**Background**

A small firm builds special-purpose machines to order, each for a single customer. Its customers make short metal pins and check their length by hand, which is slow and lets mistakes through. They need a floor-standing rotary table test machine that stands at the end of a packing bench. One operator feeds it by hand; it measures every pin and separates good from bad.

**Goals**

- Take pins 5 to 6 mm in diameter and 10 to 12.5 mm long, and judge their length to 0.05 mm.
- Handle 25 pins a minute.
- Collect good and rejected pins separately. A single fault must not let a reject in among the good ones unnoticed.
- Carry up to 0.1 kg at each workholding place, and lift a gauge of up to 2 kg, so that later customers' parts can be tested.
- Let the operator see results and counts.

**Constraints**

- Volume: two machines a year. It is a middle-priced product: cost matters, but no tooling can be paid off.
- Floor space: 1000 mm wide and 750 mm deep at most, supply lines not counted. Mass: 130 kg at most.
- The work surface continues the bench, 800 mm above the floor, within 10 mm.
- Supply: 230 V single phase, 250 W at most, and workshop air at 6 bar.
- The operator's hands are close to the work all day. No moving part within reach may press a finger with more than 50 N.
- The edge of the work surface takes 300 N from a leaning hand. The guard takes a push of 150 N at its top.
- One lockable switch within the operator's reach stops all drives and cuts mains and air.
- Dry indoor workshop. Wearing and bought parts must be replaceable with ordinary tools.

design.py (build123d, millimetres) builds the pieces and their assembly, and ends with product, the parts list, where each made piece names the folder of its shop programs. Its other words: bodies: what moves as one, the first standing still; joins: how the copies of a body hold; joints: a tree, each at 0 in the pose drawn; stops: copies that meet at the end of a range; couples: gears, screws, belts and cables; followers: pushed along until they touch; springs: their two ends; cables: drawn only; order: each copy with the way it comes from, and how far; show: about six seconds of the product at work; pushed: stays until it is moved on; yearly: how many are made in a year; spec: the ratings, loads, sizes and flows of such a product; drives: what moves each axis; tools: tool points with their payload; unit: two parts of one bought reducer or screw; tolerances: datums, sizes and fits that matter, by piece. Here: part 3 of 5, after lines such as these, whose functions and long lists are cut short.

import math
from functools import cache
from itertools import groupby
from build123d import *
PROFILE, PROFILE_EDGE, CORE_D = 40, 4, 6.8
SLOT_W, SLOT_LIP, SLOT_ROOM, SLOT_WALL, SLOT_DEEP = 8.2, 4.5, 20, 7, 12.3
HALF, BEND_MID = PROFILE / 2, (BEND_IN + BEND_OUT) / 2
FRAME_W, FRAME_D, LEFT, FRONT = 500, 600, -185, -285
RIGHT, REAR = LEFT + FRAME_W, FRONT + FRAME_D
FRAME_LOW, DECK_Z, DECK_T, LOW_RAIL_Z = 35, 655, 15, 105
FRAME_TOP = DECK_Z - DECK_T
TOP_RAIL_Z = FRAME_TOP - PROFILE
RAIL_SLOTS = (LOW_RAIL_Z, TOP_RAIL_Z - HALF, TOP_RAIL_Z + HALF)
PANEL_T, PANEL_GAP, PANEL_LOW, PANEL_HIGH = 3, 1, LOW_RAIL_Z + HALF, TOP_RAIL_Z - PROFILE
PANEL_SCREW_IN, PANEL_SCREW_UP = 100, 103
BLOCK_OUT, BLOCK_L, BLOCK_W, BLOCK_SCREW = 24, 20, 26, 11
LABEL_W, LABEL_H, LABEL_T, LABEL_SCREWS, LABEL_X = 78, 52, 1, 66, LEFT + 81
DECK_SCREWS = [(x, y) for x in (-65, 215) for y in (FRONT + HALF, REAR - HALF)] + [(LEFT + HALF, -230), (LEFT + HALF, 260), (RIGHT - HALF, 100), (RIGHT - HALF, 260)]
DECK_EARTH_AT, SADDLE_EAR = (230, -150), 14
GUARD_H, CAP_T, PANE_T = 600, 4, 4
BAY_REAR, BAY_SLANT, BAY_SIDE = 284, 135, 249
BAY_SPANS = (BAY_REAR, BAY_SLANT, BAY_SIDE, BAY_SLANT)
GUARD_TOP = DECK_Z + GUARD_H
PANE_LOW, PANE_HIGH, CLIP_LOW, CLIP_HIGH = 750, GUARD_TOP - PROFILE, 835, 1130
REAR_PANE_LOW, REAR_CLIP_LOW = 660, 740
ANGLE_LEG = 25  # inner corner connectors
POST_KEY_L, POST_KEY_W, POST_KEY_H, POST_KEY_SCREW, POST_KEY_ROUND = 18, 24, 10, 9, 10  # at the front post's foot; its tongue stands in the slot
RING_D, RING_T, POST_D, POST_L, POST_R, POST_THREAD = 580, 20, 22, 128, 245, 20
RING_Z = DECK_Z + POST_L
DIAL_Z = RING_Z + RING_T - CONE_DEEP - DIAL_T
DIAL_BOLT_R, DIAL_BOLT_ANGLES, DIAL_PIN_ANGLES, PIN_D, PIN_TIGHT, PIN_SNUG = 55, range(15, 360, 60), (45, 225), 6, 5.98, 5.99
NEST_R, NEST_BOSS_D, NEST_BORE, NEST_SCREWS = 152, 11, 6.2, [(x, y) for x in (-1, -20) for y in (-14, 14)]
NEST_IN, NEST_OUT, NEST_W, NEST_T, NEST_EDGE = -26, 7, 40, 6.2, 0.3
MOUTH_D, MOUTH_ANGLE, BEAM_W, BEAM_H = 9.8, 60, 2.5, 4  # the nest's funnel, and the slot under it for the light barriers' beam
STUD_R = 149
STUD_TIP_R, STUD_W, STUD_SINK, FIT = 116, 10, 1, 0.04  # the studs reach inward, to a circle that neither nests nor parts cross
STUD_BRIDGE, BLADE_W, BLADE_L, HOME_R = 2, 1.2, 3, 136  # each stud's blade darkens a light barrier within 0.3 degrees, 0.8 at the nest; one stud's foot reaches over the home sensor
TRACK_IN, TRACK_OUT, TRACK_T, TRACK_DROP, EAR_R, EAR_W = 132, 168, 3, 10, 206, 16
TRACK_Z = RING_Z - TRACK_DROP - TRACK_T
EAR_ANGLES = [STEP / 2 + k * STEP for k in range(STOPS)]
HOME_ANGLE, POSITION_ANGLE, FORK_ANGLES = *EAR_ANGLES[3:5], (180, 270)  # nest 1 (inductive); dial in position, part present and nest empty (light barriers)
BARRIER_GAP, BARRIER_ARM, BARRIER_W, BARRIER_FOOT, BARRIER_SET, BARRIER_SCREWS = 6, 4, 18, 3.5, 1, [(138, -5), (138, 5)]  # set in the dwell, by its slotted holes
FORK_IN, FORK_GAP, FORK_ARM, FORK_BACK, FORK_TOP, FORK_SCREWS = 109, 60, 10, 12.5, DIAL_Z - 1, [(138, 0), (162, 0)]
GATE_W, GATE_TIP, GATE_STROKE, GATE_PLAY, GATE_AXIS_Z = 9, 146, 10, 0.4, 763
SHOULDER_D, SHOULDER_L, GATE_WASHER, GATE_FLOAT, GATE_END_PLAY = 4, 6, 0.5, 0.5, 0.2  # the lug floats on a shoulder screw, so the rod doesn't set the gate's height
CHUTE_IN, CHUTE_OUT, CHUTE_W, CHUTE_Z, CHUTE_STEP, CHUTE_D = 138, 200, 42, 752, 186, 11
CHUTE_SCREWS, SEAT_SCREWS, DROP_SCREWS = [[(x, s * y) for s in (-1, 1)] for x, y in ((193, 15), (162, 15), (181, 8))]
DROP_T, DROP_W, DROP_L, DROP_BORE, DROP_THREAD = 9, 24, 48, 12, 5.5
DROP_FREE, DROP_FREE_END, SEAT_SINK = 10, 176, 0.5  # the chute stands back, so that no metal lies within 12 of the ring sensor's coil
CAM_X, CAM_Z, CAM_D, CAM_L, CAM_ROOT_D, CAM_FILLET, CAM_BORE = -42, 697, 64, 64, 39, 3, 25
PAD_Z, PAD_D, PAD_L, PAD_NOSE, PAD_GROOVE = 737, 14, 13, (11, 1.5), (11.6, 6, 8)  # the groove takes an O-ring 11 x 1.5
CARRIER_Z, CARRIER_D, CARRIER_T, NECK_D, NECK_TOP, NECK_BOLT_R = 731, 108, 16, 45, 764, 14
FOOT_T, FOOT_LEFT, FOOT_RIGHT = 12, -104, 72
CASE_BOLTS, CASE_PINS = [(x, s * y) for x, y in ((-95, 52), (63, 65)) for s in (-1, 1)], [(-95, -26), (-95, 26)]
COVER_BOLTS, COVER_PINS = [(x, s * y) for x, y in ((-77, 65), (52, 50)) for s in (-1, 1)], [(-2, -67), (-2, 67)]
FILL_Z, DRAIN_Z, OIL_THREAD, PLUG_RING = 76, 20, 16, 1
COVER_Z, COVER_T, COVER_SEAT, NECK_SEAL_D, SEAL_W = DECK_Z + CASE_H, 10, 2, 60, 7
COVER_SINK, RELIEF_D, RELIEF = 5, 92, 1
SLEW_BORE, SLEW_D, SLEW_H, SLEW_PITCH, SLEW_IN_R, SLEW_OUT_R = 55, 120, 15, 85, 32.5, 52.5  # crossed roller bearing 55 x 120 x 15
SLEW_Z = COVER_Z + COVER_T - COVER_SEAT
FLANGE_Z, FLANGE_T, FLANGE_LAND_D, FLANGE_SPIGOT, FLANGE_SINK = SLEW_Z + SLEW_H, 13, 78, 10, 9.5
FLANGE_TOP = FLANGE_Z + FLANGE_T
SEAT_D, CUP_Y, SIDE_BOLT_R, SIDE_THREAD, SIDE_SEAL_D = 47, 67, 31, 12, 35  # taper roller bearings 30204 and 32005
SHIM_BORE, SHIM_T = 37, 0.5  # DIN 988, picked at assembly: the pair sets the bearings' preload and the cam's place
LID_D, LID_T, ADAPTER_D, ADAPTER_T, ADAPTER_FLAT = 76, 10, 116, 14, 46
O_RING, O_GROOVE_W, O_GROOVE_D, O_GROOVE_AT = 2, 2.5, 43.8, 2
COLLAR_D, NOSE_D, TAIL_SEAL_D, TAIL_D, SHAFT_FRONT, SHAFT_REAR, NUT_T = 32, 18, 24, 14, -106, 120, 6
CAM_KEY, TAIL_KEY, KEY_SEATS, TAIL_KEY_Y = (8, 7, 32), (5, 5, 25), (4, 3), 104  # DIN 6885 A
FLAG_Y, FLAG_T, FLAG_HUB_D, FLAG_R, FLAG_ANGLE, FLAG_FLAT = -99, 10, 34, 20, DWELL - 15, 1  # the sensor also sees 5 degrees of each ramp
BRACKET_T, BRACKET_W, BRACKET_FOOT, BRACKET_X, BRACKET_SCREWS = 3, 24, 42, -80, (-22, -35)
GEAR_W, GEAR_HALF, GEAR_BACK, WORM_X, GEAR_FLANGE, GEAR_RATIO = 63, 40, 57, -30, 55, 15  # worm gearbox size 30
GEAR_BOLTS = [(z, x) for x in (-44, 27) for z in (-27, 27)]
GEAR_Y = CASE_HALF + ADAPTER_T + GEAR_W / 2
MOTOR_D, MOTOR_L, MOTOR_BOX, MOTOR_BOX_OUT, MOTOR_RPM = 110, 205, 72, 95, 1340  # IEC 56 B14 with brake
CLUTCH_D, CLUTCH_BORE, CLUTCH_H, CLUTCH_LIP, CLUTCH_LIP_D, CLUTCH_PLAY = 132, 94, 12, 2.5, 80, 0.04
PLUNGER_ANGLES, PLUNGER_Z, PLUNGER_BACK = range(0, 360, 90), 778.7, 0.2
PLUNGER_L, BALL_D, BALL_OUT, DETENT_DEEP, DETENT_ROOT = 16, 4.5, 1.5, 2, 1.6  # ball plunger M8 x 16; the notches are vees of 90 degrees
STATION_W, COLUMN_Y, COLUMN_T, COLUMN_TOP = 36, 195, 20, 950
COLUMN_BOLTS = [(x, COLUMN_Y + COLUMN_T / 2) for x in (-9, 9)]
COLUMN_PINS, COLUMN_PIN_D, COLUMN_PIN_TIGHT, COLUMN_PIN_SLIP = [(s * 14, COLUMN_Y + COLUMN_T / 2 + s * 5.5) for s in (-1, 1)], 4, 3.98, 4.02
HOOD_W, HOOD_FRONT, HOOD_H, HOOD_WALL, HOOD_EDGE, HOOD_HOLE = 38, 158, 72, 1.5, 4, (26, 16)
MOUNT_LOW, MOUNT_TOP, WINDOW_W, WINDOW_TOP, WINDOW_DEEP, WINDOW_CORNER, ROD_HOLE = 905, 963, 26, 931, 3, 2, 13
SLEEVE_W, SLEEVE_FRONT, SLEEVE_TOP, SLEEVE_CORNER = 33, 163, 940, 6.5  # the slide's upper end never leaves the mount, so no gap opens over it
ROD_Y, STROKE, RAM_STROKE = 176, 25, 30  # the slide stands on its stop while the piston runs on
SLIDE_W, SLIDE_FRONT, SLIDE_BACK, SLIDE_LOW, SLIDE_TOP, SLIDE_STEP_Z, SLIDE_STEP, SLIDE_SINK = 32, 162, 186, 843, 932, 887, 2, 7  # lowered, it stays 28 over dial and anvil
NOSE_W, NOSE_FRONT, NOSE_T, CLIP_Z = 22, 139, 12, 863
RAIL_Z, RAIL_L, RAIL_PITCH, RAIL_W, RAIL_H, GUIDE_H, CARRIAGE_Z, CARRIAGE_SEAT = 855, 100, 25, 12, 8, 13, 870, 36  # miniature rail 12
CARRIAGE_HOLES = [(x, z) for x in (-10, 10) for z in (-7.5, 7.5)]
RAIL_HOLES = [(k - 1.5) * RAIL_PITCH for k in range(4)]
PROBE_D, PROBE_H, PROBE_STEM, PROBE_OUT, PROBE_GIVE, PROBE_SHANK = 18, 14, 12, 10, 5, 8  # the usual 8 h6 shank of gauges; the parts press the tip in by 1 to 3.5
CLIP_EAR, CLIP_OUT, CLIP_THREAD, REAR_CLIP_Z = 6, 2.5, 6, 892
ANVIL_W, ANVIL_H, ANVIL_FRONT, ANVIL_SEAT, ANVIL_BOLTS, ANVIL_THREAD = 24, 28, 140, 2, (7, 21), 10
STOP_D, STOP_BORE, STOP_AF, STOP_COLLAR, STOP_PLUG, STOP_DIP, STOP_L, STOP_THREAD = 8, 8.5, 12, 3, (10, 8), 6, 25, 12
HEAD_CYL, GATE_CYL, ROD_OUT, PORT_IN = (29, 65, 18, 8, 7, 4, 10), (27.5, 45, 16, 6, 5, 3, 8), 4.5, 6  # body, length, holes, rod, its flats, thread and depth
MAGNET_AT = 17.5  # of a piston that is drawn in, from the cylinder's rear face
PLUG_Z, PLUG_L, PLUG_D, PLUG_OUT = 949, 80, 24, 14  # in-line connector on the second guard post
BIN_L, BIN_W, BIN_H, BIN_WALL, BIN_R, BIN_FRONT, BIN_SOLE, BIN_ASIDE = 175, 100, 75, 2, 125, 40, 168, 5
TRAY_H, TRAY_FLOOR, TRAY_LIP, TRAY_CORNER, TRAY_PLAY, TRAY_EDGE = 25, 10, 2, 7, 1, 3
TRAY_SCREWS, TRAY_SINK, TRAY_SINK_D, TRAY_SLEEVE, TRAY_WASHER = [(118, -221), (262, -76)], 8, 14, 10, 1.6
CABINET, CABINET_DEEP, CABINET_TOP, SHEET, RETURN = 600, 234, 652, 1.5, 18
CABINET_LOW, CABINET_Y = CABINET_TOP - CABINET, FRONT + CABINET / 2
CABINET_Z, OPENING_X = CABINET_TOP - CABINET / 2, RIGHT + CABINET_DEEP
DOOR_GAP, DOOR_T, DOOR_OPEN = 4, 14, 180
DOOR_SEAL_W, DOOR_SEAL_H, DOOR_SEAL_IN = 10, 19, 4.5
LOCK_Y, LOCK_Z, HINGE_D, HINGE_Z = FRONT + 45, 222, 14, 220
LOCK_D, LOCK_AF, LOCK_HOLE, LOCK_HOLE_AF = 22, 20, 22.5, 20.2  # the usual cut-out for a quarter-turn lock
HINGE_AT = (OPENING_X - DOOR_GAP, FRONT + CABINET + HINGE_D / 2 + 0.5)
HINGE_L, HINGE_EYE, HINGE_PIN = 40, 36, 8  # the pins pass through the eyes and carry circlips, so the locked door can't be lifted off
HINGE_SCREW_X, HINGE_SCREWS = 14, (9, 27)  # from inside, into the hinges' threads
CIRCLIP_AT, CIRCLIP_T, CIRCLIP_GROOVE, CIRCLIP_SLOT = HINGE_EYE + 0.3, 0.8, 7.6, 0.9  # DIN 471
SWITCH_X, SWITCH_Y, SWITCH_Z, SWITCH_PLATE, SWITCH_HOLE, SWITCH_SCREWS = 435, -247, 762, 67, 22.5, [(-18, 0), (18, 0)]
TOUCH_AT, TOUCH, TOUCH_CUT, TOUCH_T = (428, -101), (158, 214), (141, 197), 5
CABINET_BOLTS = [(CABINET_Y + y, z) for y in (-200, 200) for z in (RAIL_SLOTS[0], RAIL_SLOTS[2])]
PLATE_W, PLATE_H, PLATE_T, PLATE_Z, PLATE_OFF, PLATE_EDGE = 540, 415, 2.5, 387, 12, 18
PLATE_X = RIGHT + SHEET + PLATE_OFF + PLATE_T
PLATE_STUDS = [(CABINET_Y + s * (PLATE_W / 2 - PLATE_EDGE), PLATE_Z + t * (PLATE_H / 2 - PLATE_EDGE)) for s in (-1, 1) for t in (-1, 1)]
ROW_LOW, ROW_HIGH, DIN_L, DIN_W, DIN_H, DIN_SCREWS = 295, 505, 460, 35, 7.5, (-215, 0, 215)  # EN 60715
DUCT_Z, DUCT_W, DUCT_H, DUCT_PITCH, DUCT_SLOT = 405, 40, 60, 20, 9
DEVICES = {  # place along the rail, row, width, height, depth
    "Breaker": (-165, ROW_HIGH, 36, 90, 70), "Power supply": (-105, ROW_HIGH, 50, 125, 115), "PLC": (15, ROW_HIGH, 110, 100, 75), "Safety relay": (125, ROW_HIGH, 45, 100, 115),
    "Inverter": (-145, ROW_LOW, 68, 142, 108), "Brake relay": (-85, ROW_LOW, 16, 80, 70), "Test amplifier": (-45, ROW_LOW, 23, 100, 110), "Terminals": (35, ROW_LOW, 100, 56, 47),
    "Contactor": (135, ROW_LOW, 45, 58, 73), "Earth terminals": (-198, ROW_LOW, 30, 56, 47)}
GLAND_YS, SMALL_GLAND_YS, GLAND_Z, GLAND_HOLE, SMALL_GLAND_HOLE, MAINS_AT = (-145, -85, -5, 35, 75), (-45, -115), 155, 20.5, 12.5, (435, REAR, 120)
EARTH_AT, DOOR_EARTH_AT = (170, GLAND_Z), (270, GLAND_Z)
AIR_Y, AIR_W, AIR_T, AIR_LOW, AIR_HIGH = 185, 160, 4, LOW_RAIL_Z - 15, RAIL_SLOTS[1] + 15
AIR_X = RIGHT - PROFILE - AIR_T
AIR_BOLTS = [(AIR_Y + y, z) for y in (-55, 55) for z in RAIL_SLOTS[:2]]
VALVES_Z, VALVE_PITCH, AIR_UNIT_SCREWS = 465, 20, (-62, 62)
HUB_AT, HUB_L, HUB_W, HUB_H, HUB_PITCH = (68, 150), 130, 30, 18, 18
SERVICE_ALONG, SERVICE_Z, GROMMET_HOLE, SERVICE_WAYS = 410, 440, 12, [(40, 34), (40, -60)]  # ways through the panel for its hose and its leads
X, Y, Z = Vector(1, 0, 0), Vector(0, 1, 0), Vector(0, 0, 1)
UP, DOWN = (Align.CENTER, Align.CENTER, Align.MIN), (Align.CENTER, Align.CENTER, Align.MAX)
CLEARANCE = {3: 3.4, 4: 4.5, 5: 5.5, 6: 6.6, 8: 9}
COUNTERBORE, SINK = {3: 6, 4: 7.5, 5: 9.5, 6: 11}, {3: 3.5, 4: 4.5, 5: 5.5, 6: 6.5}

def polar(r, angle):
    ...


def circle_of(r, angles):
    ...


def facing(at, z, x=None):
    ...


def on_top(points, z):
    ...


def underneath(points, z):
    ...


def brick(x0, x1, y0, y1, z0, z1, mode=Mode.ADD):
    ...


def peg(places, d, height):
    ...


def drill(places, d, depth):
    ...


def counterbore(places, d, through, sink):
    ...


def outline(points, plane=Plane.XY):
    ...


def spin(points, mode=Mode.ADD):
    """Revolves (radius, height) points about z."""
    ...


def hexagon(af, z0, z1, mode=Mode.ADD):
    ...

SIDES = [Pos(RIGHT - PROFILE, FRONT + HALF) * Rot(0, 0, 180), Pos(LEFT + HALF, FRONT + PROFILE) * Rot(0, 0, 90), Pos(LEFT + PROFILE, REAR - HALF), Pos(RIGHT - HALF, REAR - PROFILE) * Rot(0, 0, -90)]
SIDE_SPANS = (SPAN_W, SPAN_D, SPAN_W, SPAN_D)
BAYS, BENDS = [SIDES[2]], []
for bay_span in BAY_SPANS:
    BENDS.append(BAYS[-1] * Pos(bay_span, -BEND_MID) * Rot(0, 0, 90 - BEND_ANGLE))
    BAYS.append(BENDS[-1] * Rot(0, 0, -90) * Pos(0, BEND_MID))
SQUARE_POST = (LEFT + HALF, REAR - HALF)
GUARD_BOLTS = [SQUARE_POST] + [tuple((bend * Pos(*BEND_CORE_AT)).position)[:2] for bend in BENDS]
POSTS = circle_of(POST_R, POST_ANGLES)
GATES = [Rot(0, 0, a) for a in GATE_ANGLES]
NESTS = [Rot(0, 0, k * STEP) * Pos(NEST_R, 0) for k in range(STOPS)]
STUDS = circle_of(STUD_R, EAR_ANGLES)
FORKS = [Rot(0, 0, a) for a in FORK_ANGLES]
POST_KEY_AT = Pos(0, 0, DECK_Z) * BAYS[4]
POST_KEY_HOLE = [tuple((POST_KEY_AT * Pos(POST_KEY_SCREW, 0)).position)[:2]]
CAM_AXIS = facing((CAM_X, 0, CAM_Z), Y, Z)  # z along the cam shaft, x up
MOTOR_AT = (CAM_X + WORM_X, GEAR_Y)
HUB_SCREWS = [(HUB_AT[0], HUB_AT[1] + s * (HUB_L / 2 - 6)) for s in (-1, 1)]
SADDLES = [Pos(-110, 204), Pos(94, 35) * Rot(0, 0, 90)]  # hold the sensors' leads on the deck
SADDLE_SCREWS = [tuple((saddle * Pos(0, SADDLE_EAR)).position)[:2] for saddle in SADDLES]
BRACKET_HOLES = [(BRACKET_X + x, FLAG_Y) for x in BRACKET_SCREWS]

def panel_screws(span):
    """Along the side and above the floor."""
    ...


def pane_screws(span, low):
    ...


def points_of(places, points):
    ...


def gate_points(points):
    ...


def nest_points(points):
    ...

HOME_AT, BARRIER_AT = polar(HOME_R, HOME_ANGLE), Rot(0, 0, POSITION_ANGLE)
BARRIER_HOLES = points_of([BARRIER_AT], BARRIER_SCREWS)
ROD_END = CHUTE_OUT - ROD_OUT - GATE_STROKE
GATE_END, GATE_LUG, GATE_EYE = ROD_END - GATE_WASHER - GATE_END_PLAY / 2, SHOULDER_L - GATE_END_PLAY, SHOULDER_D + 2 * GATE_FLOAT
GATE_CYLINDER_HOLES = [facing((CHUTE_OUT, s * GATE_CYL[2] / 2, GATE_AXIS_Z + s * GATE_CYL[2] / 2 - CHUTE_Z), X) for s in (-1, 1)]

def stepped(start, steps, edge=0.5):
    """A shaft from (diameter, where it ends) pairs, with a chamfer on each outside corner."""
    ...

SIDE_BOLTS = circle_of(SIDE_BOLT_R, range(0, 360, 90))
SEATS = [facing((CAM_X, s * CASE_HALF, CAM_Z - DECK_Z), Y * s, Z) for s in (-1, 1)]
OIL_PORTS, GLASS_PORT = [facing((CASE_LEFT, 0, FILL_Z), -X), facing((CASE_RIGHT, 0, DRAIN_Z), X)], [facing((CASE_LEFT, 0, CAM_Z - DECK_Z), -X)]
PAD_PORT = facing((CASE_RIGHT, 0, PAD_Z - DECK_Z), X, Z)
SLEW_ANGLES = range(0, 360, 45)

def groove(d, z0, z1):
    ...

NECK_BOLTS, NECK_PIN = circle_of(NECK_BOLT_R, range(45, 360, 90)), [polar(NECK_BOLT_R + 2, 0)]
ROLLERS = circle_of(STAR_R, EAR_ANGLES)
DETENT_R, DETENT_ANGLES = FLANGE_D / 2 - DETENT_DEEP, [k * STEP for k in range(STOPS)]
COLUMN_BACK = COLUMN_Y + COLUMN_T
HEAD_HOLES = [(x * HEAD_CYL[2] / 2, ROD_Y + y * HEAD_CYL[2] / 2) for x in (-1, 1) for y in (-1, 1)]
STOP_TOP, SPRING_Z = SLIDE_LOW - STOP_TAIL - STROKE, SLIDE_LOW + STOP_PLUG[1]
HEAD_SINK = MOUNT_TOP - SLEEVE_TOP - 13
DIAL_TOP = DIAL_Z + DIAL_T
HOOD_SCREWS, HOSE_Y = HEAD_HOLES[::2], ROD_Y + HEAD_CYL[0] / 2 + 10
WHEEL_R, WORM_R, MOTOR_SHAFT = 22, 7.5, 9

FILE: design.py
def make_gearbox_case():
    """z along the hollow shaft, x up; the worm stands upright at y = WORM_X."""
    worm = facing((-GEAR_FLANGE, WORM_X, 0), X)
    with BuildPart() as case:
        with BuildSketch(Plane.XY.offset(-GEAR_W / 2)):
            with Locations((0, (GEAR_HALF - GEAR_BACK) / 2)):
                RectangleRounded(2 * GEAR_HALF, GEAR_HALF + GEAR_BACK, 8)
        extrude(amount=GEAR_W)
        peg([worm], 80, 8)  # IEC 56 B14
        peg([worm], 46, GEAR_FLANGE)
        with Locations(worm * Pos(0, 0, 8)):
            with PolarLocations(32.5, 4, 45):
                Cylinder(4.2, 3.5, align=UP)
        Cylinder(WHEEL_R + 3, 20.2, mode=Mode.SUBTRACT)
        Cylinder(12.55, GEAR_W, mode=Mode.SUBTRACT)
        peg([Pos(0, 0, GEAR_W / 2)], 34, 2)  # cap over the hollow shaft's open end
        with Locations(worm):
            Cylinder(25, 3, align=UP, mode=Mode.SUBTRACT)
            Cylinder(WORM_R + 0.05, GEAR_FLANGE + GEAR_HALF - 6, align=UP, mode=Mode.SUBTRACT)
        drill(on_top(GEAR_BOLTS, GEAR_W / 2), CLEARANCE[6], GEAR_W)
    return case.part


def make_worm_wheel():
    with BuildPart() as wheel:
        Cylinder(12.5, GEAR_W - 1)
        Cylinder(WHEEL_R, 20)
        Cylinder(TAIL_D / 2, GEAR_W, mode=Mode.SUBTRACT)
        brick(0, TAIL_D / 2 + 2.3, -TAIL_KEY[0] / 2, TAIL_KEY[0] / 2, -GEAR_W, GEAR_W, Mode.SUBTRACT)
    return wheel.part


def make_worm():
    with BuildPart() as worm:
        spin([(MOTOR_SHAFT / 2, 4), (WORM_R, 4), (WORM_R, GEAR_FLANGE + GEAR_HALF - 7), (0, GEAR_FLANGE + GEAR_HALF - 7), (0, 22), (MOTOR_SHAFT / 2, 22)])
        brick(0, 5.9, -1.5, 1.5, 0, 22, Mode.SUBTRACT)
    return worm.part


STATOR_END, BRAKE_L, BOX_Z = -130, 29, -58


def make_motor_stator():
    """The flange's face lies at z = 0, the terminal box on +x."""
    with BuildPart() as stator:
        spin([(6.05, 2.5), (25, 2.5), (25, 0), (40, 0), (40, -12), (47, -20), (47, STATOR_END), (6.05, STATOR_END)])
        with Locations((0, 0, BOX_Z - 14)):
            with PolarLocations(MOTOR_D / 2 - 5, 24):
                Box(10, 2.5, 96)
        with BuildSketch(Plane.YZ.offset(40)):
            with Locations((0, BOX_Z)):
                RectangleRounded(MOTOR_BOX, MOTOR_BOX, 6)
        extrude(amount=MOTOR_BOX_OUT - 40)
        peg([facing((74, y, BOX_Z - MOTOR_BOX / 2), -Z) for y in (-16, 16)], 19, 18)  # glands for the motor and brake lines
        with Locations((0, 0, -20)):
            Cylinder(23.3, 95, align=DOWN, mode=Mode.SUBTRACT)
    return stator.part


def make_motor_rotor():
    with BuildPart() as rotor:
        spin(stepped(8 - MOTOR_L, [(8, STATOR_END), (12, -100), (46, -35), (12, 0), (MOTOR_SHAFT, 20)]))
        brick(0, 5.7, -1.5, 1.5, 5, 19)
        peg([Pos(0, 0, STATOR_END - 5.1)], 40, 5)  # brake disc
        peg([Pos(0, 0, 10 - MOTOR_L)], 30, 22)
        with Locations((0, 0, 22 - MOTOR_L)):  # fan
            with PolarLocations(28, 7):
                Box(34, 2, 18)
    return rotor.part


def make_motor_brake():
    with BuildPart() as brake:
        spin([(21, STATOR_END), (28, STATOR_END), (28, STATOR_END - BRAKE_L), (5, STATOR_END - BRAKE_L), (5, STATOR_END - 5.2), (21, STATOR_END - 5.2)])
    return brake.part

def make_motor_cowl():
    r = MOTOR_D / 2
    with BuildPart() as cowl:
        spin([(47, STATOR_END + 8), (r, STATOR_END + 8), (r, 8 - MOTOR_L), (r - 8, -MOTOR_L), (0, -MOTOR_L), (0, 1 - MOTOR_L), (r - 8.5, 1 - MOTOR_L), (r - 1, 8.5 - MOTOR_L), (r - 1, STATOR_END + 7), (47, STATOR_END + 7)])
        with Locations((0, 0, -MOTOR_L)):
            with PolarLocations(30, 12):
                Box(24, 6, 4, mode=Mode.SUBTRACT)
    return cowl.part


# ---------------------------------------------------------------- bought: cylinders, guide, probe and sensors

def square_of(pitch):
    return [(x * pitch / 2, y * pitch / 2) for x in (-1, 1) for y in (-1, 1)]


def ports(size):
    return [facing((0, -size[0] / 2, z), -Y, -Z) for z in (PORT_IN, size[1] - PORT_IN)]


@cache
def make_cylinder_body(size):
    """The rear face lies at z = 0, the rod comes out at +z, the ports face -y."""
    side, length, holes, rod = size[:4]
    cap = 2 * PORT_IN
    with BuildPart() as body:
        for z, across, high in ((0, side, cap), (cap, side - 0.6, length - 2 * cap), (length - cap, side, cap)):
            with BuildSketch(Plane.XY.offset(z)):
                RectangleRounded(across, across, 0.1 * side)
            extrude(amount=high)
        with BuildSketch():  # T-grooves for sensors, from end to end
            for inward, deep, wide in ((1, 3, 5.2), (3.4, 2.2, 6.4)):
                with PolarLocations(side / 2 - inward, 3, 0, 270):
                    Rectangle(deep, wide)
        extrude(amount=length, mode=Mode.SUBTRACT)
        drill(on_top(square_of(holes), length), 3.3, length)
        drill(on_top(square_of(holes), length) + underneath(square_of(holes), 0), 4, 8)
        drill(ports(size), 5, 4.5)
        drill(underneath([(0, 0)], 0), 6, 2)
        drill([Pos(0, 0, length)], rod + 0.2, length - cap)
        drill([Pos(0, 0, length)], rod + 4, 1)
    return body.part


@cache
def make_piston_rod(size):
    _, length, _, rod, flats, thread, deep = size
    top = length + ROD_OUT
    with BuildPart() as piston:
        with Locations((0, 0, top)):
            Cylinder(rod / 2, top - 2 * PORT_IN - 0.5, align=DOWN)
        chamfer(piston.edges().group_by(Axis.Z)[-1], 0.5)
        with Locations((flats / 2 + 5, 0, top), (-flats / 2 - 5, 0, top)):
            Box(10, rod, ROD_OUT - 1, align=DOWN, mode=Mode.SUBTRACT)
        drill([Pos(0, 0, top)], thread, deep)
    return piston.part


REED_L, REED_OUT, ELBOW_AXIS, ELBOW_REACH, FITTING_L = 20, 1.3, 11, 13, 18


@cache
def make_throttle(elbow):
    """One-way flow control, M5 to 4 mm hose."""
    with BuildPart() as fitting:
        peg([Pos(0, 0, -4)], 5, 4)
        hexagon(8, 0, 4)
        peg([Pos(0, 0, 4)], 8, FITTING_L - 4)
        mouth = facing((ELBOW_REACH, 0, ELBOW_AXIS), X) if elbow else Pos(0, 0, FITTING_L)
        if elbow:
            peg([facing((0, 0, ELBOW_AXIS), X)], 7.5, ELBOW_REACH)
        drill([mouth], 4.1, 8)
    return fitting.part


@cache
def make_reed_switch():
    with BuildPart() as switch:
        brick(-4.5, 0, -2.6, 2.6, -REED_L / 2, REED_L / 2)
        brick(0, 2 * REED_OUT, -2.6, 2.6, -2, 2)  # side outlet
    return switch.part


def make_guide_rail():
    side = [(RAIL_W / 2, 0), (RAIL_W / 2, 4.5), (RAIL_W / 2 - 1, 5.5), (RAIL_W / 2, 6.5), (RAIL_W / 2, RAIL_H)]
    with BuildPart() as rail:
        extrude(outline(side + [(-y, z) for y, z in side[::-1]], Plane.YZ), RAIL_L / 2, both=True)
        counterbore(on_top([(x, 0) for x in RAIL_HOLES], RAIL_H), 3, RAIL_H, 4.5)
    return rail.part


def make_guide_carriage():
    w = RAIL_W / 2 + 0.05
    side = [(w, RAIL_H + 0.3), (w, 6.5), (w - 1, 5.5), (w, 4.5), (w, 3), (13.5, 3), (13.5, GUIDE_H)]
    with BuildPart() as carriage:
        extrude(outline(side + [(-y, z) for y, z in side[::-1]], Plane.YZ), 17.35, both=True)
        drill(on_top([(z, x) for x, z in CARRIAGE_HOLES], GUIDE_H), 3, 3.5)
    return carriage.part


def make_probe_barrel():
    """The shoulder under its shank lies at z = 0, the lead leaves toward +x."""
    end = -PROBE_H - PROBE_STEM
    with BuildPart() as barrel:
        spin(stepped(end, [(PROBE_SHANK, -PROBE_H), (PROBE_D, -2), (10, 0), (PROBE_SHANK - 0.005, NOSE_T + 2)]))
        peg([facing((0, 0, -8), X)], 4.5, PROBE_D / 2 + 3)
        drill(underneath([(0, 0)], end), 3.05, 2)
        drill(underneath([(0, 0)], end + 2), 4.1, 3 + PROBE_GIVE)
    return barrel.part


def make_probe_pin():
    end = -PROBE_H - PROBE_STEM
    with BuildPart() as pin:
        spin(stepped(end - PROBE_OUT, [(3, end + 2), (4, end + 5)], 0.4))
    return pin.part


@cache
def make_cable_clip():
    with BuildPart() as clip:
        brick(-3.5, 3.5, -CLIP_EAR, 3.5, 0, 1)
        with Locations(facing((0, -CLIP_EAR, CLIP_OUT), X)):
            Cylinder(CLIP_OUT, 7)
            Cylinder(1.55, 7, mode=Mode.SUBTRACT)
        drill([Pos(0, 0, 1)], CLEARANCE[3], 1)
    return clip.part


SENSOR_L = 30


@cache
def make_proximity_sensor():
    with BuildPart() as sensor:
        spin(stepped(-SENSOR_L, [(5, 4 - SENSOR_L), (8, 0)], 0.3))
    return sensor.part


FORK_LOW = TRACK_Z - TRACK_DROP - FORK_BACK


@cache
def make_light_barrier():
    """A fork round the track and the nest; the origin lies on the floor under the dial's axis."""
    inner, outer, beam = FORK_IN, FORK_IN + FORK_GAP, DIAL_Z - NEST_T + BEAM_H / 2
    with BuildPart() as fork:
        brick(inner - FORK_ARM, outer + FORK_ARM, -FORK_ARM / 2, FORK_ARM / 2, FORK_LOW, FORK_TOP)
        brick(inner, outer, -FORK_ARM, FORK_ARM, FORK_LOW + FORK_BACK, FORK_TOP, Mode.SUBTRACT)
        drill([facing((inner, 0, beam), X), facing((outer, 0, beam), -X)], 2, 0.5)  # lenses
        drill(underneath(FORK_SCREWS, FORK_LOW), CLEARANCE[4], FORK_BACK)
    return fork.part


BARRIER_LOW = TRACK_Z - BARRIER_FOOT


def make_position_sensor():
    """A small fork round the studs' blades, its foot under the track; the origin lies on the floor under the dial's axis."""
    inner, outer, beam = STUD_TIP_R - BARRIER_GAP / 2, STUD_TIP_R + BARRIER_GAP / 2, DIAL_Z - NEST_T + BEAM_H / 2
    with BuildPart() as fork:
        brick(inner - BARRIER_ARM, outer + BARRIER_ARM, -BARRIER_GAP / 2, BARRIER_GAP / 2, BARRIER_LOW, DIAL_Z + STUD_SINK - STUD_BRIDGE - 0.8)
        brick(inner, outer, -BARRIER_GAP, BARRIER_GAP, TRACK_Z + 2, DIAL_Z, Mode.SUBTRACT)
        brick(outer, BARRIER_SCREWS[0][0] + 5, -BARRIER_W / 2, BARRIER_W / 2, BARRIER_LOW, TRACK_Z)
        drill([facing((inner, 0, beam), X), facing((outer, 0, beam), -X)], 0.5, 0.5)  # apertures
        with BuildSketch(Plane.XY.offset(BARRIER_LOW)):
            with Locations(*BARRIER_SCREWS):
                SlotCenterToCenter(2 * BARRIER_SET, CLEARANCE[3], rotation=90)
        extrude(amount=BARRIER_FOOT, mode=Mode.SUBTRACT)
    return fork.part


@cache
def make_drop_sensor():
    with BuildPart() as sensor:
        with BuildSketch():
            with Locations((NEST_R + (DROP_L - DROP_W) / 2, 0)):
                RectangleRounded(DROP_L, DROP_W, 4)
        extrude(amount=-DROP_T)
        drill([Pos(NEST_R, 0, 0)], DROP_BORE, DROP_T)
        counterbore(underneath(DROP_SCREWS, -DROP_T), 3, DROP_T, SINK[3])
    return sensor.part


HUB_PORTS, HUB_PLUG = [(x, (k - 2.5) * HUB_PITCH) for k in range(5) for x in (-7, 7)] + [(0, 2.5 * HUB_PITCH)], 18


def make_distributor():
    with BuildPart() as hub:
        with BuildSketch():
            RectangleRounded(HUB_W, HUB_L, 4)
        extrude(amount=HUB_H)
        peg(on_top(HUB_PORTS[:-1], HUB_H), 10, HUB_PLUG)  # keyed M8 plugs
        peg(on_top(HUB_PORTS[-1:], HUB_H), 14, HUB_PLUG)  # the trunk's M12 plug
        drill(on_top([(x - HUB_AT[0], y - HUB_AT[1]) for x, y in HUB_SCREWS], HUB_H), CLEARANCE[4], HUB_H)
    return hub.part


# ---------------------------------------------------------------- bought: air units and cabinet fittings

VALVE_PORTS, UNIT_H, UNIT_DEEP = [(k - 2.5) * VALVE_PITCH for k in range(6)], 50, 30


def air_unit_body():
    """x along the plate, y up, z off the plate."""
    brick(-70, 70, -UNIT_H / 2, UNIT_H / 2, 0, 6)
    brick(-56, 56, -UNIT_H / 2, UNIT_H / 2, 0, UNIT_DEEP)
    drill(on_top([(x, 0) for x in AIR_UNIT_SCREWS], 6), CLEARANCE[4], 6)


def make_valve_block():
    with BuildPart() as block:
        air_unit_body()
        for x in (-2 * VALVE_PITCH, 0, 2 * VALVE_PITCH):
            brick(x - 9, x + 9, -UNIT_H / 2, UNIT_H / 2, UNIT_DEEP, UNIT_DEEP + 26)
            brick(x - 11, x + 11, -UNIT_H / 2 - 30, -UNIT_H / 2, UNIT_DEEP + 1, UNIT_DEEP + 29)
        peg([facing((x, UNIT_H / 2, UNIT_DEEP / 2), Y) for x in VALVE_PORTS], 10, 14)
        peg([facing((x, -UNIT_H / 2, UNIT_DEEP / 2), -Y) for x in (-40, 0, 40)], 12, 16)  # supply between two silencers
    return block.part


def make_service_unit():
    with BuildPart() as unit:
        air_unit_body()
        brick(-56, 56, -UNIT_H / 2, UNIT_H / 2, UNIT_DEEP, 46)
        peg([facing((0, -UNIT_H / 2, 24), -Y)], 36, 75)  # filter bowl
        peg([facing((0, UNIT_H / 2, 24), Y)], 30, 38)  # regulator
        peg([Pos(0, 0, 46)], 40, 16)  # gauge
        peg([Pos(-40, 0, 46)], 26, 18)  # lockable shut-off
        brick(26, 54, -14, 14, 46, 76)  # dump valve's coil and pressure switch
        peg([facing((-40, -UNIT_H / 2, UNIT_DEEP / 2), -Y), facing((40, UNIT_H / 2, UNIT_DEEP / 2), Y)], 15, 16)  # G1/4 in, and out
        peg([facing((*SERVICE_WAYS[0], UNIT_DEEP / 2), -Z)], 11, UNIT_DEEP / 2 - 4)  # the outlet's elbow
    return unit.part


def make_din_rail():
    side = [(12.5, 1), (12.5, DIN_H), (DIN_W / 2, DIN_H), (DIN_W / 2, DIN_H - 1), (13.5, DIN_H - 1), (13.5, 0)]
    with BuildPart() as rail:
        extrude(outline(side + [(-y, z) for y, z in side[::-1]], Plane.YZ), DIN_L / 2, both=True)
        drill(on_top([(x, 0) for x in DIN_SCREWS], 1), CLEARANCE[4], 1)
    return rail.part


def make_duct():
    slots = [((k - 10) * DUCT_PITCH, 0, DUCT_H / 2 + 2) for k in range(21)]
    with BuildPart() as duct:
        brick(-DIN_L / 2, DIN_L / 2, -DUCT_W / 2, DUCT_W / 2, 0, DUCT_H)
        brick(-DIN_L / 2, DIN_L / 2, 1.5 - DUCT_W / 2, DUCT_W / 2 - 1.5, 1.5, DUCT_H, Mode.SUBTRACT)
        with Locations(*slots):
            Box(DUCT_SLOT, DUCT_W, DUCT_H - 12, mode=Mode.SUBTRACT)
        drill(on_top([(x, 0) for x in DIN_SCREWS], 1.5), CLEARANCE[4], 1.5)
    return duct.part


TERMINAL_PITCH = 7.5


def ways_of(width):
    return int(width // TERMINAL_PITCH)


@cache
def make_device(name):
    """A unit for the 35 mm rail, with its terminal rows above and below its front."""
    _, _, width, high, deep = DEVICES[name]
    ways = ways_of(width)
    with BuildPart() as unit:
        brick(-width / 2, width / 2, -high / 2, high / 2, DIN_H - 3, deep - 14)
        brick(-width / 2, width / 2, -0.3 * high, 0.3 * high, deep - 14, deep)
        brick(-width, width, -DIN_W / 2, DIN_W / 2, DIN_H - 1, DIN_H, Mode.SUBTRACT)
        brick(-width, width, 0.5 - DIN_W / 2, DIN_W / 2 - 0.5, 0, DIN_H, Mode.SUBTRACT)  # its catches
        drill(on_top([((k - (ways - 1) / 2) * TERMINAL_PITCH, s * 0.4 * high) for k in range(ways) for s in (-1, 1)], deep - 14), 4.5, 4)
        brick(-0.35 * width, 0.35 * width, -0.15 * high, 0.15 * high, deep - 1, deep, Mode.SUBTRACT)
    return unit.part


GLAND_THREAD = 9


@cache
def make_gland(d):
    r, length = d / 2, d + 7
    with BuildPart() as gland:
        spin([(0, -GLAND_THREAD), (r, -GLAND_THREAD), (r, 0), (r + 1.5, 0), (r + 1.5, length - 5), (0.8 * r, length), (0, length)])
        hexagon(1.25 * d + 1, 0, 5)
        hexagon(1.25 * d + 1, 7, length - 7)
        drill([Pos(0, 0, length)], 0.6 * d - 2, length + GLAND_THREAD)
    return gland.part


@cache
def make_earth_lug():
    with BuildPart() as lug:
        peg([Pos(0, 0, 0)], 12, 1)
        brick(-2.5, 2.5, -18, -5.5, 0, 1)
        brick(-2.5, 2.5, -18, -9, 0, 5)
        drill([Pos(0, 0, 1)], 6.4, 1)
    return lug.part


def make_mains_plug():
    with BuildPart() as plug:
        spin([(0, 0), (6, 0), (8, 22), (18.5, 36), (18.5, 56), (0, 56)])
        peg(on_top([(-9.5, 0), (9.5, 0)], 56), 4.8, 19)
    return plug.part


def make_air_plug():
    with BuildPart() as plug:
        spin([(0, 0), (7, 0), (7, 22), (6, 22), (6, 27), (4.7, 28), (4.7, 31), (6, 32), (6, 34), (5, 35), (5, 42), (3.6, 42), (3.6, 10), (0, 10)])
    return plug.part


def make_switch_block():
    """z out of the housing's top."""
    with BuildPart() as block:
        brick(-25, 25, -30, 30, -SHEET - 66, -SHEET)
        peg([Pos(0, 0, -SHEET)], SWITCH_HOLE - 0.3, SHEET + 6)
        drill([Pos(0, 0, 6)], 8.1, 26)
        drill(on_top(SWITCH_SCREWS, -SHEET), 4, 12)
    return block.part


def make_switch_plate():
    with BuildPart() as plate:
        with BuildSketch():
            RectangleRounded(SWITCH_PLATE, SWITCH_PLATE, 4)
        extrude(amount=8)
        chamfer(plate.edges().group_by(Axis.Z)[-1], 1)
        peg([Pos(0, 0, 8)], 60, 9)
        drill([Pos(0, 0, 17)], 8.1, 17)
        drill(underneath([(0, 0)], 0), SWITCH_HOLE - 0.3, 6)
        counterbore(on_top(SWITCH_SCREWS, 17), 4, 17, 7)
    return plate.part


def make_switch_handle():
    with BuildPart() as handle:
        spin([(0, -18), (4, -18), (4, 17.2), (31, 17.2), (31, 31), (29, 33), (25, 33), (24, 21), (0, 21)])
        with BuildSketch(Plane.XY.offset(17.2)):
            with Locations((0, -5)):
                SlotOverall(70, 14, rotation=90)
        extrude(amount=24)
        fillet(handle.edges().group_by(Axis.Z)[-1], 3)
        drill([facing((*polar(31, a), 27), (*polar(1, a), 0)) for a in (20, 55, 125, 160, 200, 340)], 7, 9)  # for padlocks
    return handle.part


TOUCH_BODY, FOIL, SCREEN, SCREEN_X, KEYS_X, KEY_PITCH = 44, (132, 168), (88, 118), -8, 53, 19.5
TOUCH_HOOK = 12
TOUCH_CLIPS = [Rot(0, 0, a) * Pos(TOUCH_CUT[0] / 2 - 0.3, y, -TOUCH_HOOK) for a in (0, 180) for y in (-70, 70)]


def make_touch_panel():
    with BuildPart() as panel:
        with BuildSketch():
            RectangleRounded(*TOUCH, 4)
        extrude(amount=TOUCH_T)
        chamfer(panel.edges().group_by(Axis.Z)[-1], 2)
        with BuildSketch():
            RectangleRounded(TOUCH_CUT[0] - 0.6, TOUCH_CUT[1] - 0.6, 2)
        extrude(amount=-TOUCH_BODY)
        with BuildSketch(Plane.XY.offset(TOUCH_T)):
            RectangleRounded(*FOIL, 3)
        extrude(amount=-2, mode=Mode.SUBTRACT)
        with Locations(*TOUCH_CLIPS):
            Box(8, 10, 4, mode=Mode.SUBTRACT)
    return panel.part


@cache
def make_touch_clip():
    """Hooks into the panel's side; its set screw bears under the sheet."""
    with BuildPart() as clip:
        brick(-4, 10, -5, 5, -2, 2)
        brick(0, 10, -5, 5, -2, 6)
        peg([Pos(5.5, 0, -6)], 4, 6 + TOUCH_HOOK - SHEET)
    return clip.part


def make_key_foil():
    with BuildPart() as foil:
        with BuildSketch():
            RectangleRounded(*FOIL, 3)
            with Locations((SCREEN_X, 0)):
                Rectangle(*SCREEN, mode=Mode.SUBTRACT)
        extrude(amount=1.6)
        with BuildSketch(Plane.XY.offset(1.6)):
            with Locations(*[(KEYS_X, (k - 2.5) * KEY_PITCH + 3) for k in range(6)]):
                RectangleRounded(11, 13, 2)
        extrude(amount=0.8)
    return foil.part


def make_screen():
    with BuildPart() as screen:
        with Locations((SCREEN_X, 0)):
            Box(*SCREEN, 1.2, align=UP)
    return screen.part


def make_door_seal():
    across = CABINET - 2 * DOOR_SEAL_IN
    with BuildPart() as seal:
        with BuildSketch():
            RectangleRounded(across, across, 6)
            RectangleRounded(across - 2 * DOOR_SEAL_W, across - 2 * DOOR_SEAL_W, 4, mode=Mode.SUBTRACT)
        extrude(amount=DOOR_SEAL_H)  # drawn free and without its hollow; the locks squeeze it by 13 %
    return seal.part


HINGE_HOLES = [[facing((s * HINGE_SCREW_X, -HINGE_D / 2 - 0.5, s * z), -Y) for z in HINGE_SCREWS] for s in (-1, 1)]  # pin half, eye half


@cache
def make_hinge_half(upper):
    s = 1 if upper else -1
    with BuildPart() as half:
        spin([(0, 0), (HINGE_D / 2, 0), (HINGE_D / 2, s * HINGE_EYE), *[(2, -HINGE_L)] * (not upper), (0, HINGE_EYE if upper else -HINGE_L)])
        with BuildSketch(Plane.XY.offset(s)):
            Polygon(*[(s * x, y) for x, y in ((0, -4), (4, -HINGE_D / 2 + 1), (9, -HINGE_D / 2 - 0.5), (19, -HINGE_D / 2 - 0.5), (19, -4), (4, 4))][::s], align=None)
        extrude(amount=HINGE_EYE - 2, dir=Z * s)
        drill(HINGE_HOLES[upper], 4, 8)
        if upper:
            drill(underneath([(0, 0)], 0), HINGE_PIN + 0.1, HINGE_EYE)
        else:
            spin(stepped(-1, [(HINGE_PIN, HINGE_L)]))
            groove(CIRCLIP_GROOVE, CIRCLIP_AT, CIRCLIP_AT + CIRCLIP_SLOT)
    return half.part


LOCK_GRIP = DOOR_GAP + DOOR_T + SHEET


@cache
def make_lock_body():
    with BuildPart() as lock:
        with BuildSketch():
            RectangleRounded(28, 54, 10)
        extrude(amount=6)
        chamfer(lock.edges().group_by(Axis.Z)[-1], 1.5)
        with BuildSketch():
            Circle(LOCK_D / 2)
            Rectangle(LOCK_AF, 2 * LOCK_D, mode=Mode.INTERSECT)
        extrude(amount=0.2 - LOCK_GRIP)
        drill([Pos(0, 0, 6)], 12.1, LOCK_GRIP + 6)
    return lock.part


@cache
def make_lock_tongue():
    with BuildPart() as tongue:
        with BuildSketch(Plane.XY.offset(-LOCK_GRIP)):
            with Locations((13, 0)):
                SlotOverall(46, 18)
        extrude(amount=-4)
        for s in (-1, 1):  # ramps that draw the door onto its seal
            extrude(outline([(s * 2, -LOCK_GRIP), (s * 9, -LOCK_GRIP), (s * 9, -LOCK_GRIP - 3)], Plane.YZ.offset(12)), 30, X, mode=Mode.SUBTRACT)
        peg([Pos(0, 0, -LOCK_GRIP)], 12, LOCK_GRIP)
        brick(-3.5, 3.5, -3.5, 3.5, 0, 5)
    return tongue.part


# ---------------------------------------------------------------- where each copy stands

def around(places, inner):
    return [outer * p for outer in places for p in inner]


def along(span_start, z, y=0):
    """A profile's or strip's frame in a side or bay: its length runs with x."""
    return facing((span_start, y, z), X, Y)


def strip_on(at, out, run):
    return facing(at, run, Vector(out).cross(run))


def block_for(span, x, z):
    if x in (BLOCK_SCREW, span - BLOCK_SCREW):
        at, out = ((0, 0, z), X) if x == BLOCK_SCREW else ((span, 0, z), -X)
    else:
        at, out = ((x, 0, PANEL_LOW), Z) if z < PANEL_HIGH - PANEL_SCREW_UP else ((x, 0, PANEL_HIGH), -Z)
    return facing(at, out, Y.cross(out))


def infill_at(frame, low, thickness):
    return frame * Pos(0, BLOCK_W / 2 + thickness, low) * Rot(90, 0, 0)


def lowered(places, by):
    return [p * Pos(0, 0, -by) for p in places]


CORNERS = [(x, y) for x in (LEFT + HALF, RIGHT - HALF) for y in (FRONT + HALF, REAR - HALF)]
PANEL_FIXINGS = [(SIDES[k], SIDE_SPANS[k], x, z) for k in range(3) for x, z in panel_screws(SIDE_SPANS[k])]
PANE_FIXINGS = [(BAYS[k], span, x, z) for k, span in enumerate(BAY_SPANS) for x, z in pane_screws(span, CLIP_LOW if k else REAR_CLIP_LOW)]
BAY_ENDS = [end for bay, span in zip(BAYS, BAY_SPANS) for end in (bay, bay * Pos(span, 0) * Rot(0, 0, 180))]
RAIL_STRIPS = lambda span_start: [strip_on(Vector(span_start, 0, GUARD_TOP - HALF) + out * HALF, out, X) for out in (Y, Z, -Y)]
POST_STRIPS = {"Post strip low": (DECK_Z, CLIP_LOW - BLOCK_L / 2), "Post strip middle": (CLIP_LOW + BLOCK_L / 2, CLIP_HIGH - BLOCK_L / 2), "Post strip high": (CLIP_HIGH + BLOCK_L / 2, PANE_HIGH - ANGLE_LEG)}
LABEL_AT = facing((LABEL_X, FRONT, TOP_RAIL_Z), -Y, X)
LABEL_HOLES = [LABEL_AT * Pos(x, y) for x in (-LABEL_SCREWS / 2, LABEL_SCREWS / 2) for y in (-HALF, HALF)]
LABEL_STRIP = RIGHT - PROFILE - LABEL_X - LABEL_W / 2
LID_AT, ADAPTER_AT = CASE_SIDES = around([Pos(0, 0, DECK_Z)], SEATS)
GEAR_AT, MOTOR_PLACE = CAM_AXIS * Pos(0, 0, GEAR_Y), Pos(*MOTOR_AT, CAM_Z - GEAR_FLANGE)
CUPS = [CAM_AXIS * Pos(0, 0, -CUP_Y), CAM_AXIS * Pos(0, 0, CUP_Y) * Rot(180, 0, 0)]
FLAG_AT = CAM_AXIS * Pos(0, 0, FLAG_Y)
DWELL_SENSOR = facing((CAM_X - FLAG_R - 1, FLAG_Y, CAM_Z), X, Y)
HOME_SENSOR, FLAG_CAP_AT, DRAG_CAP_AT = Pos(*HOME_AT, TRACK_Z + TRACK_T), LID_AT * Pos(0, 0, LID_T), Pos(0, 0, DECK_Z) * PAD_PORT
PAD_AT = facing((CARRIER_D / 2, 0, PAD_Z), X)
stud_at = lambda angle: Rot(0, 0, angle) * Pos(STUD_R, 0, DIAL_Z - NEST_T)
BALL_R, PLUNGER_R = DETENT_R + BALL_D / math.sqrt(2), CLUTCH_BORE / 2 + PLUNGER_BACK
on_clutch = lambda r: [Rot(0, 0, a) * facing((r, 0, PLUNGER_Z), -X) for a in PLUNGER_ANGLES]
HEAD_CYL_AT = facing((0, ROD_Y, MOUNT_TOP + HEAD_CYL[1]), -Z, X)
GATE_CYL_AT = around(GATES, [facing((CHUTE_OUT + GATE_CYL[1], 0, GATE_AXIS_Z), -X, -Z)])
GUIDE_AT = lambda z: facing((0, COLUMN_Y, z), -Y, Z)
PROBE_AT = Pos(0, NEST_R, SLIDE_LOW)
CLIPS = [facing((0, SLIDE_FRONT, CLIP_Z + CLIP_EAR), -Y, X), facing((0, COLUMN_BACK, REAR_CLIP_Z + CLIP_EAR), Y, -X)]
PLUG_AT = BAYS[0] * Pos(BAY_REAR - PLUG_OUT, 0, PLUG_Z)
DOOR_AT = facing((OPENING_X + DOOR_GAP + DOOR_T, CABINET_Y, CABINET_Z), -X, -Y)
LOCKS = [facing((OPENING_X + DOOR_GAP + DOOR_T, LOCK_Y, CABINET_Z + z), X, -Y) for z in (-LOCK_Z, LOCK_Z)]
HINGES = [Pos(*HINGE_AT, CABINET_Z + z) for z in (-HINGE_Z, HINGE_Z)]
PIN_SCREWS, EYE_SCREWS = [lowered(around(HINGES, holes), -SHEET) for holes in HINGE_HOLES]
SWITCH_AT, TOUCH_PLACE = Pos(SWITCH_X, SWITCH_Y, SWITCH_Z), Pos(*TOUCH_AT, CABINET_TOP)
on_plate = lambda y, z, out=0: facing((PLATE_X + out, y, z), X, Y)
on_wall = lambda points: [facing((RIGHT + SHEET, y, z), X, Y) for y, z in points]
on_air_plate = lambda y, z: facing((AIR_X, y, z), -X, -Y)
VALVES_AT, SERVICE_AT = on_air_plate(AIR_Y, VALVES_Z), SIDES[1] * facing((SERVICE_ALONG, BLOCK_W / 2 + PANEL_T, SERVICE_Z), Y, -X)
on_gate = lambda r: around(GATES, [facing((r, 0, GATE_AXIS_Z), -X)])
reed_on = lambda cylinder, size, side, travel: cylinder * Rot(0, 0, side) * Pos(size[0] / 2, 0, MAGNET_AT + travel)
EARTHS = on_wall([EARTH_AT]) + [facing((OPENING_X + DOOR_GAP + DOOR_T - SHEET, *DOOR_EARTH_AT), -X, -Y)]
GLANDS = [facing((RIGHT, y, GLAND_Z), -X) for y in GLAND_YS] + [facing(MAINS_AT, Y)]
SMALL_GLANDS = [facing((RIGHT, y, GLAND_Z), -X) for y in SMALL_GLAND_YS]
DECK_EARTH = underneath([DECK_EARTH_AT], FRAME_TOP)
MAINS_PLUG_AT, AIR_PLUG_AT = facing((RIGHT - 10, REAR + 65, 18.5), -X, Y), facing((LEFT - 45, REAR + 10, 7), Y)
BINS = around(GATES, [Pos(BIN_R, BIN_ASIDE, DECK_Z + TRAY_FLOOR)])
ARCH = [facing(at, way, Vector(way).cross(Z).cross(Vector(way))) for at, way in (((18, 212, 1079), (6, 4, 7)), ((62, 243, 1086), (8, 5.5, -3)), ((108, 273, 1045), (5, 3, -8)))]  # the hoses' bow

PLACES = {
    "Upright": on_top(CORNERS, FRAME_LOW),
    "Foot": on_top(CORNERS, 0),
    "Foot nut": underneath(CORNERS, FRAME_LOW),
    "Upper cross rail": [SIDES[k] * along(0, TOP_RAIL_Z) for k in (0, 2)],
    "Upper side rail": [SIDES[k] * along(0, TOP_RAIL_Z) for k in (1, 3)],
    "Lower cross rail": [SIDES[k] * along(0, LOW_RAIL_Z) for k in (0, 2)],
    "Lower side rail": [SIDES[k] * along(0, LOW_RAIL_Z) for k in (1, 3)],
    "Rail screw": [side * facing((x, 0, z), out) for side, span in zip(SIDES, SIDE_SPANS) for z in RAIL_SLOTS for x, out in ((-SLOT_LIP, -X), (span + SLOT_LIP, X))],
    "Deck screw": on_top(DECK_SCREWS, DECK_Z),
    "Slot nut M8": [facing((x, y, FRAME_TOP - SLOT_LIP), Z, X if k < 4 else Y) for k, (x, y) in enumerate(DECK_SCREWS)] + [facing((RIGHT - SLOT_LIP, y, z), X, Y) for y, z in CABINET_BOLTS],
    "Slot nut M5": [facing((RIGHT - PROFILE + SLOT_LIP, y, z), -X, Y) for y, z in AIR_BOLTS],
    "Slot nut M4": lowered(LABEL_HOLES, SLOT_LIP),
    "Label screw": lowered(LABEL_HOLES, -LABEL_T),
    "Front panel": [infill_at(SIDES[k], PANEL_LOW, PANEL_T) for k in (0, 2)],
    "Panel block": [frame * block_for(span, x, z) for frame, span, x, z in PANEL_FIXINGS + PANE_FIXINGS],
    "Panel screw": [frame * facing((x, BLOCK_W / 2 + t, z), Y) for fixings, t in ((PANEL_FIXINGS, PANEL_T), (PANE_FIXINGS, PANE_T)) for frame, _, x, z in fixings],
    "Upright strip": [strip_on(Vector(*CORNERS[k], FRAME_LOW) + out * HALF, out, Z) for k, out in ((0, -Y), (0, -X), (1, -X), (1, Y), (2, -Y), (3, Y))],
    "Label strip": [SIDES[0] * strip_on((0, HALF, z), Y, X) for z in RAIL_SLOTS[1:]],
    "Cross strip": [SIDES[0] * strip_on((0, HALF, LOW_RAIL_Z), Y, X)] + [SIDES[2] * strip_on((0, HALF, z), Y, X) for z in RAIL_SLOTS],
    "Side strip": [SIDES[1] * strip_on((0, HALF, z), Y, X) for z in RAIL_SLOTS],
    "Sector post": [Pos(0, 0, DECK_Z) * bend for bend in BENDS],
    "Sector cap": [Pos(0, 0, GUARD_TOP) * bend for bend in BENDS],
    "Slant guard rail": [BAYS[k] * along(0, GUARD_TOP - HALF) for k in (1, 3)],
    "Corner connector": around(BAY_ENDS, [Pos(0, 0, PANE_HIGH)]),
    "Slant pane": [infill_at(BAYS[k], PANE_LOW, PANE_T) for k in (1, 3)],
    "Post strip": [strip_on(Vector(*SQUARE_POST, DECK_Z) + out * HALF, out, Z) for out in (-Y, -X, Y)],
    "Front post strip": [POST_KEY_AT * strip_on((0, 0, 2 * POST_KEY_H), X, Z)],
    "Post key screw": on_top(POST_KEY_HOLE, DECK_Z + POST_KEY_H - SINK[5]),
    **{name: around(BAY_ENDS[2:], [strip_on((0, 0, low), X, Z)]) for name, (low, _) in POST_STRIPS.items()},
    "Rear rail strip": around(BAYS[:1], RAIL_STRIPS(0)),
    "Slant rail strip": around(BAYS[1:4:2], RAIL_STRIPS(0)),
    "Side rail strip": around(BAYS[2:3], RAIL_STRIPS(0)),

    "Ring post": on_top(POSTS, DECK_Z),
    "Post screw": underneath(POSTS + GUARD_BOLTS, FRAME_TOP),
    "Ring screw": on_top(POSTS, RING_Z + RING_T),
    "Tray washer": on_top(TRAY_SCREWS, DECK_Z + TRAY_H - TRAY_SINK),
    "Tray screw": on_top(TRAY_SCREWS, DECK_Z + TRAY_H - TRAY_SINK + TRAY_WASHER),
    "Tray sleeve": on_top(TRAY_SCREWS, DECK_Z),
    "Track spacer": on_top(circle_of(EAR_R, EAR_ANGLES), TRACK_Z + TRACK_T),
    "Track screw": underneath(circle_of(EAR_R, EAR_ANGLES), TRACK_Z),
    "Proximity sensor": [HOME_SENSOR, DWELL_SENSOR],
    "Position sensor screw": underneath(BARRIER_HOLES, BARRIER_LOW),
    "Part sensor": FORKS,
    "Part sensor spacer": on_top(points_of(FORKS, FORK_SCREWS), TRACK_Z - TRACK_DROP),
    "Part sensor screw": underneath(points_of(FORKS, FORK_SCREWS), FORK_LOW),
    "Sensor nut": lowered([HOME_SENSOR], TRACK_T + 4) + [facing((BRACKET_X + x, FLAG_Y, CAM_Z), X, Y) for x in (0, -BRACKET_T - 4)],
    "Chute": around(GATES, [Pos(0, 0, CHUTE_Z)]),
    "Chute screw": underneath(gate_points(CHUTE_SCREWS), CHUTE_Z + SINK[4]),
    "Seat screw": underneath(gate_points(SEAT_SCREWS), CHUTE_Z + DROP_FREE + SEAT_SINK),
    "Drop tube": on_top(gate_points([(NEST_R, 0)]), CHUTE_Z),
    "Drop sensor": around(GATES, [Pos(0, 0, CHUTE_Z)]),
    "Drop sensor screw": underneath(gate_points(DROP_SCREWS), CHUTE_Z - DROP_T + SINK[3]),
    "Gate": around(GATES, [Pos(GATE_END, 0, GATE_AXIS_Z)]),
    "Gate washer": on_gate(ROD_END),
    "Gate screw": on_gate(ROD_END - GATE_WASHER),
    "Gate cylinder": GATE_CYL_AT,
    "Gate piston": lowered(GATE_CYL_AT, -GATE_STROKE),
    "Gate cylinder screw": around(GATES, around([Pos(GATE_CYL[1], 0, CHUTE_Z)], GATE_CYLINDER_HOLES)),
    "Gate throttle": around(GATE_CYL_AT, ports(GATE_CYL)),
    "Nest": around([Pos(0, 0, DIAL_Z)], NESTS),
    "Position stud": [stud_at(a) for a in EAR_ANGLES if a != HOME_ANGLE],
    "Plunger": on_clutch(PLUNGER_R),
    "Plunger ball": on_clutch(BALL_R - BALL_D / 2 + BALL_OUT),
    "Nest screw": on_top(nest_points(NEST_SCREWS) + STUDS, DIAL_TOP),
    "Dial screw": on_top(circle_of(DIAL_BOLT_R, DIAL_BOLT_ANGLES), DIAL_TOP),
    "Dial dowel": on_top(circle_of(DIAL_BOLT_R, DIAL_PIN_ANGLES), DIAL_TOP - 17),
    "Housing dowel": on_top(CASE_PINS, DECK_Z - FOOT_T + 2),
    "Cover dowel": on_top(COVER_PINS, COVER_Z - 8),
    "Housing screw": on_top(CASE_BOLTS, DECK_Z + FOOT_T),
    "Cover screw": on_top(COVER_BOLTS, COVER_Z + COVER_T - COVER_SINK),
    "Plug ring": around([Pos(0, 0, DECK_Z)], OIL_PORTS),
    "Oil plug": around([Pos(0, 0, DECK_Z)], lowered(OIL_PORTS, -PLUG_RING)),
    "Bearing shim": lowered(CUPS, SHIM_T),
    "O-ring": lowered(CASE_SIDES, O_GROOVE_AT + O_GROOVE_W / 2),
    "Side screw": around([LID_AT], on_top(SIDE_BOLTS, LID_T)),
    "Adapter screw": around([ADAPTER_AT], on_top(SIDE_BOLTS, ADAPTER_T - SINK[6])),
    "Gearbox screw": around([GEAR_AT], on_top(GEAR_BOLTS, GEAR_W / 2)),
    "Roller": on_top(ROLLERS, CARRIER_Z),
    "Outer ring screw": on_top(circle_of(SLEW_OUT_R, SLEW_ANGLES), SLEW_Z + SLEW_H - 5.4),
    "Inner ring screw": on_top(circle_of(SLEW_IN_R, SLEW_ANGLES), FLANGE_TOP - FLANGE_SINK),
    "Carrier screw": on_top(NECK_BOLTS, FLANGE_TOP - FLANGE_SINK),
    "Bracket screw": on_top(BRACKET_HOLES, DECK_Z + BRACKET_T),
    "Distributor screw": on_top(HUB_SCREWS, DECK_Z + HUB_H),
    "Cable saddle": around([Pos(0, 0, DECK_Z)], SADDLES),
    "Saddle screw": on_top(SADDLE_SCREWS, DECK_Z + 2),
    "Column screw": underneath(COLUMN_BOLTS, FRAME_TOP),
    "Column dowel": on_top(COLUMN_PINS, DECK_Z - 8),
    "Stop screw": underneath([(0, ROD_Y)], STOP_TOP - STOP_L),
    "Anvil screw": [facing((0, COLUMN_BACK - SINK[6], TRACK_Z - z), Y) for z in ANVIL_BOLTS],
    "Guide screw": around([GUIDE_AT(RAIL_Z)], on_top([(x, 0) for x in RAIL_HOLES], RAIL_H - 4.5)),
    "Slide screw": [facing((x, SLIDE_FRONT + SLIDE_SINK, CARRIAGE_Z + z), -Y) for x, z in CARRIAGE_HOLES],
    "Mount screw": on_top(COLUMN_BOLTS, MOUNT_TOP - SINK[5]),
    "Head cylinder screw": underneath(HEAD_HOLES, SLEEVE_TOP + HEAD_SINK),
    "Head throttle": around([HEAD_CYL_AT], ports(HEAD_CYL)),
    "Reed switch": [reed_on(HEAD_CYL_AT, HEAD_CYL, side, travel) for side, travel in ((0, 0), (180, RAM_STROKE))] + [reed_on(cylinder, GATE_CYL, 90, GATE_STROKE) for cylinder in GATE_CYL_AT],  # head up, head down, gates shut
    "Hood screw": on_top(HOOD_SCREWS, MOUNT_TOP + HOOD_H),
    "Tie mount": [BAYS[0] * facing((BAY_REAR, 0, PLUG_Z + s * (PLUG_L / 2 + 6)), -X, Z) for s in (-1, 1)],
    "Cable tie": ARCH[:2],
    "Cabinet screw": on_wall(CABINET_BOLTS),
    "Plate stud": on_wall(PLATE_STUDS),
    "Plate spacer": on_wall(PLATE_STUDS),
    "Plate nut": [on_plate(*at) for at in PLATE_STUDS],
    "Earth stud": EARTHS,
    "Earth lug": lowered(EARTHS, -1) + DECK_EARTH,
    "Earth washer": lowered(EARTHS, -2) + lowered(DECK_EARTH, -1),
    "Earth screw": lowered(DECK_EARTH, -2),
    "Earth nut": lowered(EARTHS, -3),
    "DIN rail": [on_plate(CABINET_Y, z) for z in (ROW_LOW, ROW_HIGH)],
    "Plate screw": [on_plate(CABINET_Y + y, z, out) for z, out in ((ROW_LOW, 1), (ROW_HIGH, 1), (DUCT_Z, 1.5)) for y in DIN_SCREWS],
    "Rail nut": [on_plate(CABINET_Y + y, z, -PLATE_T - 3.2) for z in (ROW_LOW, ROW_HIGH, DUCT_Z) for y in DIN_SCREWS],
    **{name: [on_plate(y, z)] for name, (y, z, *_) in DEVICES.items()},
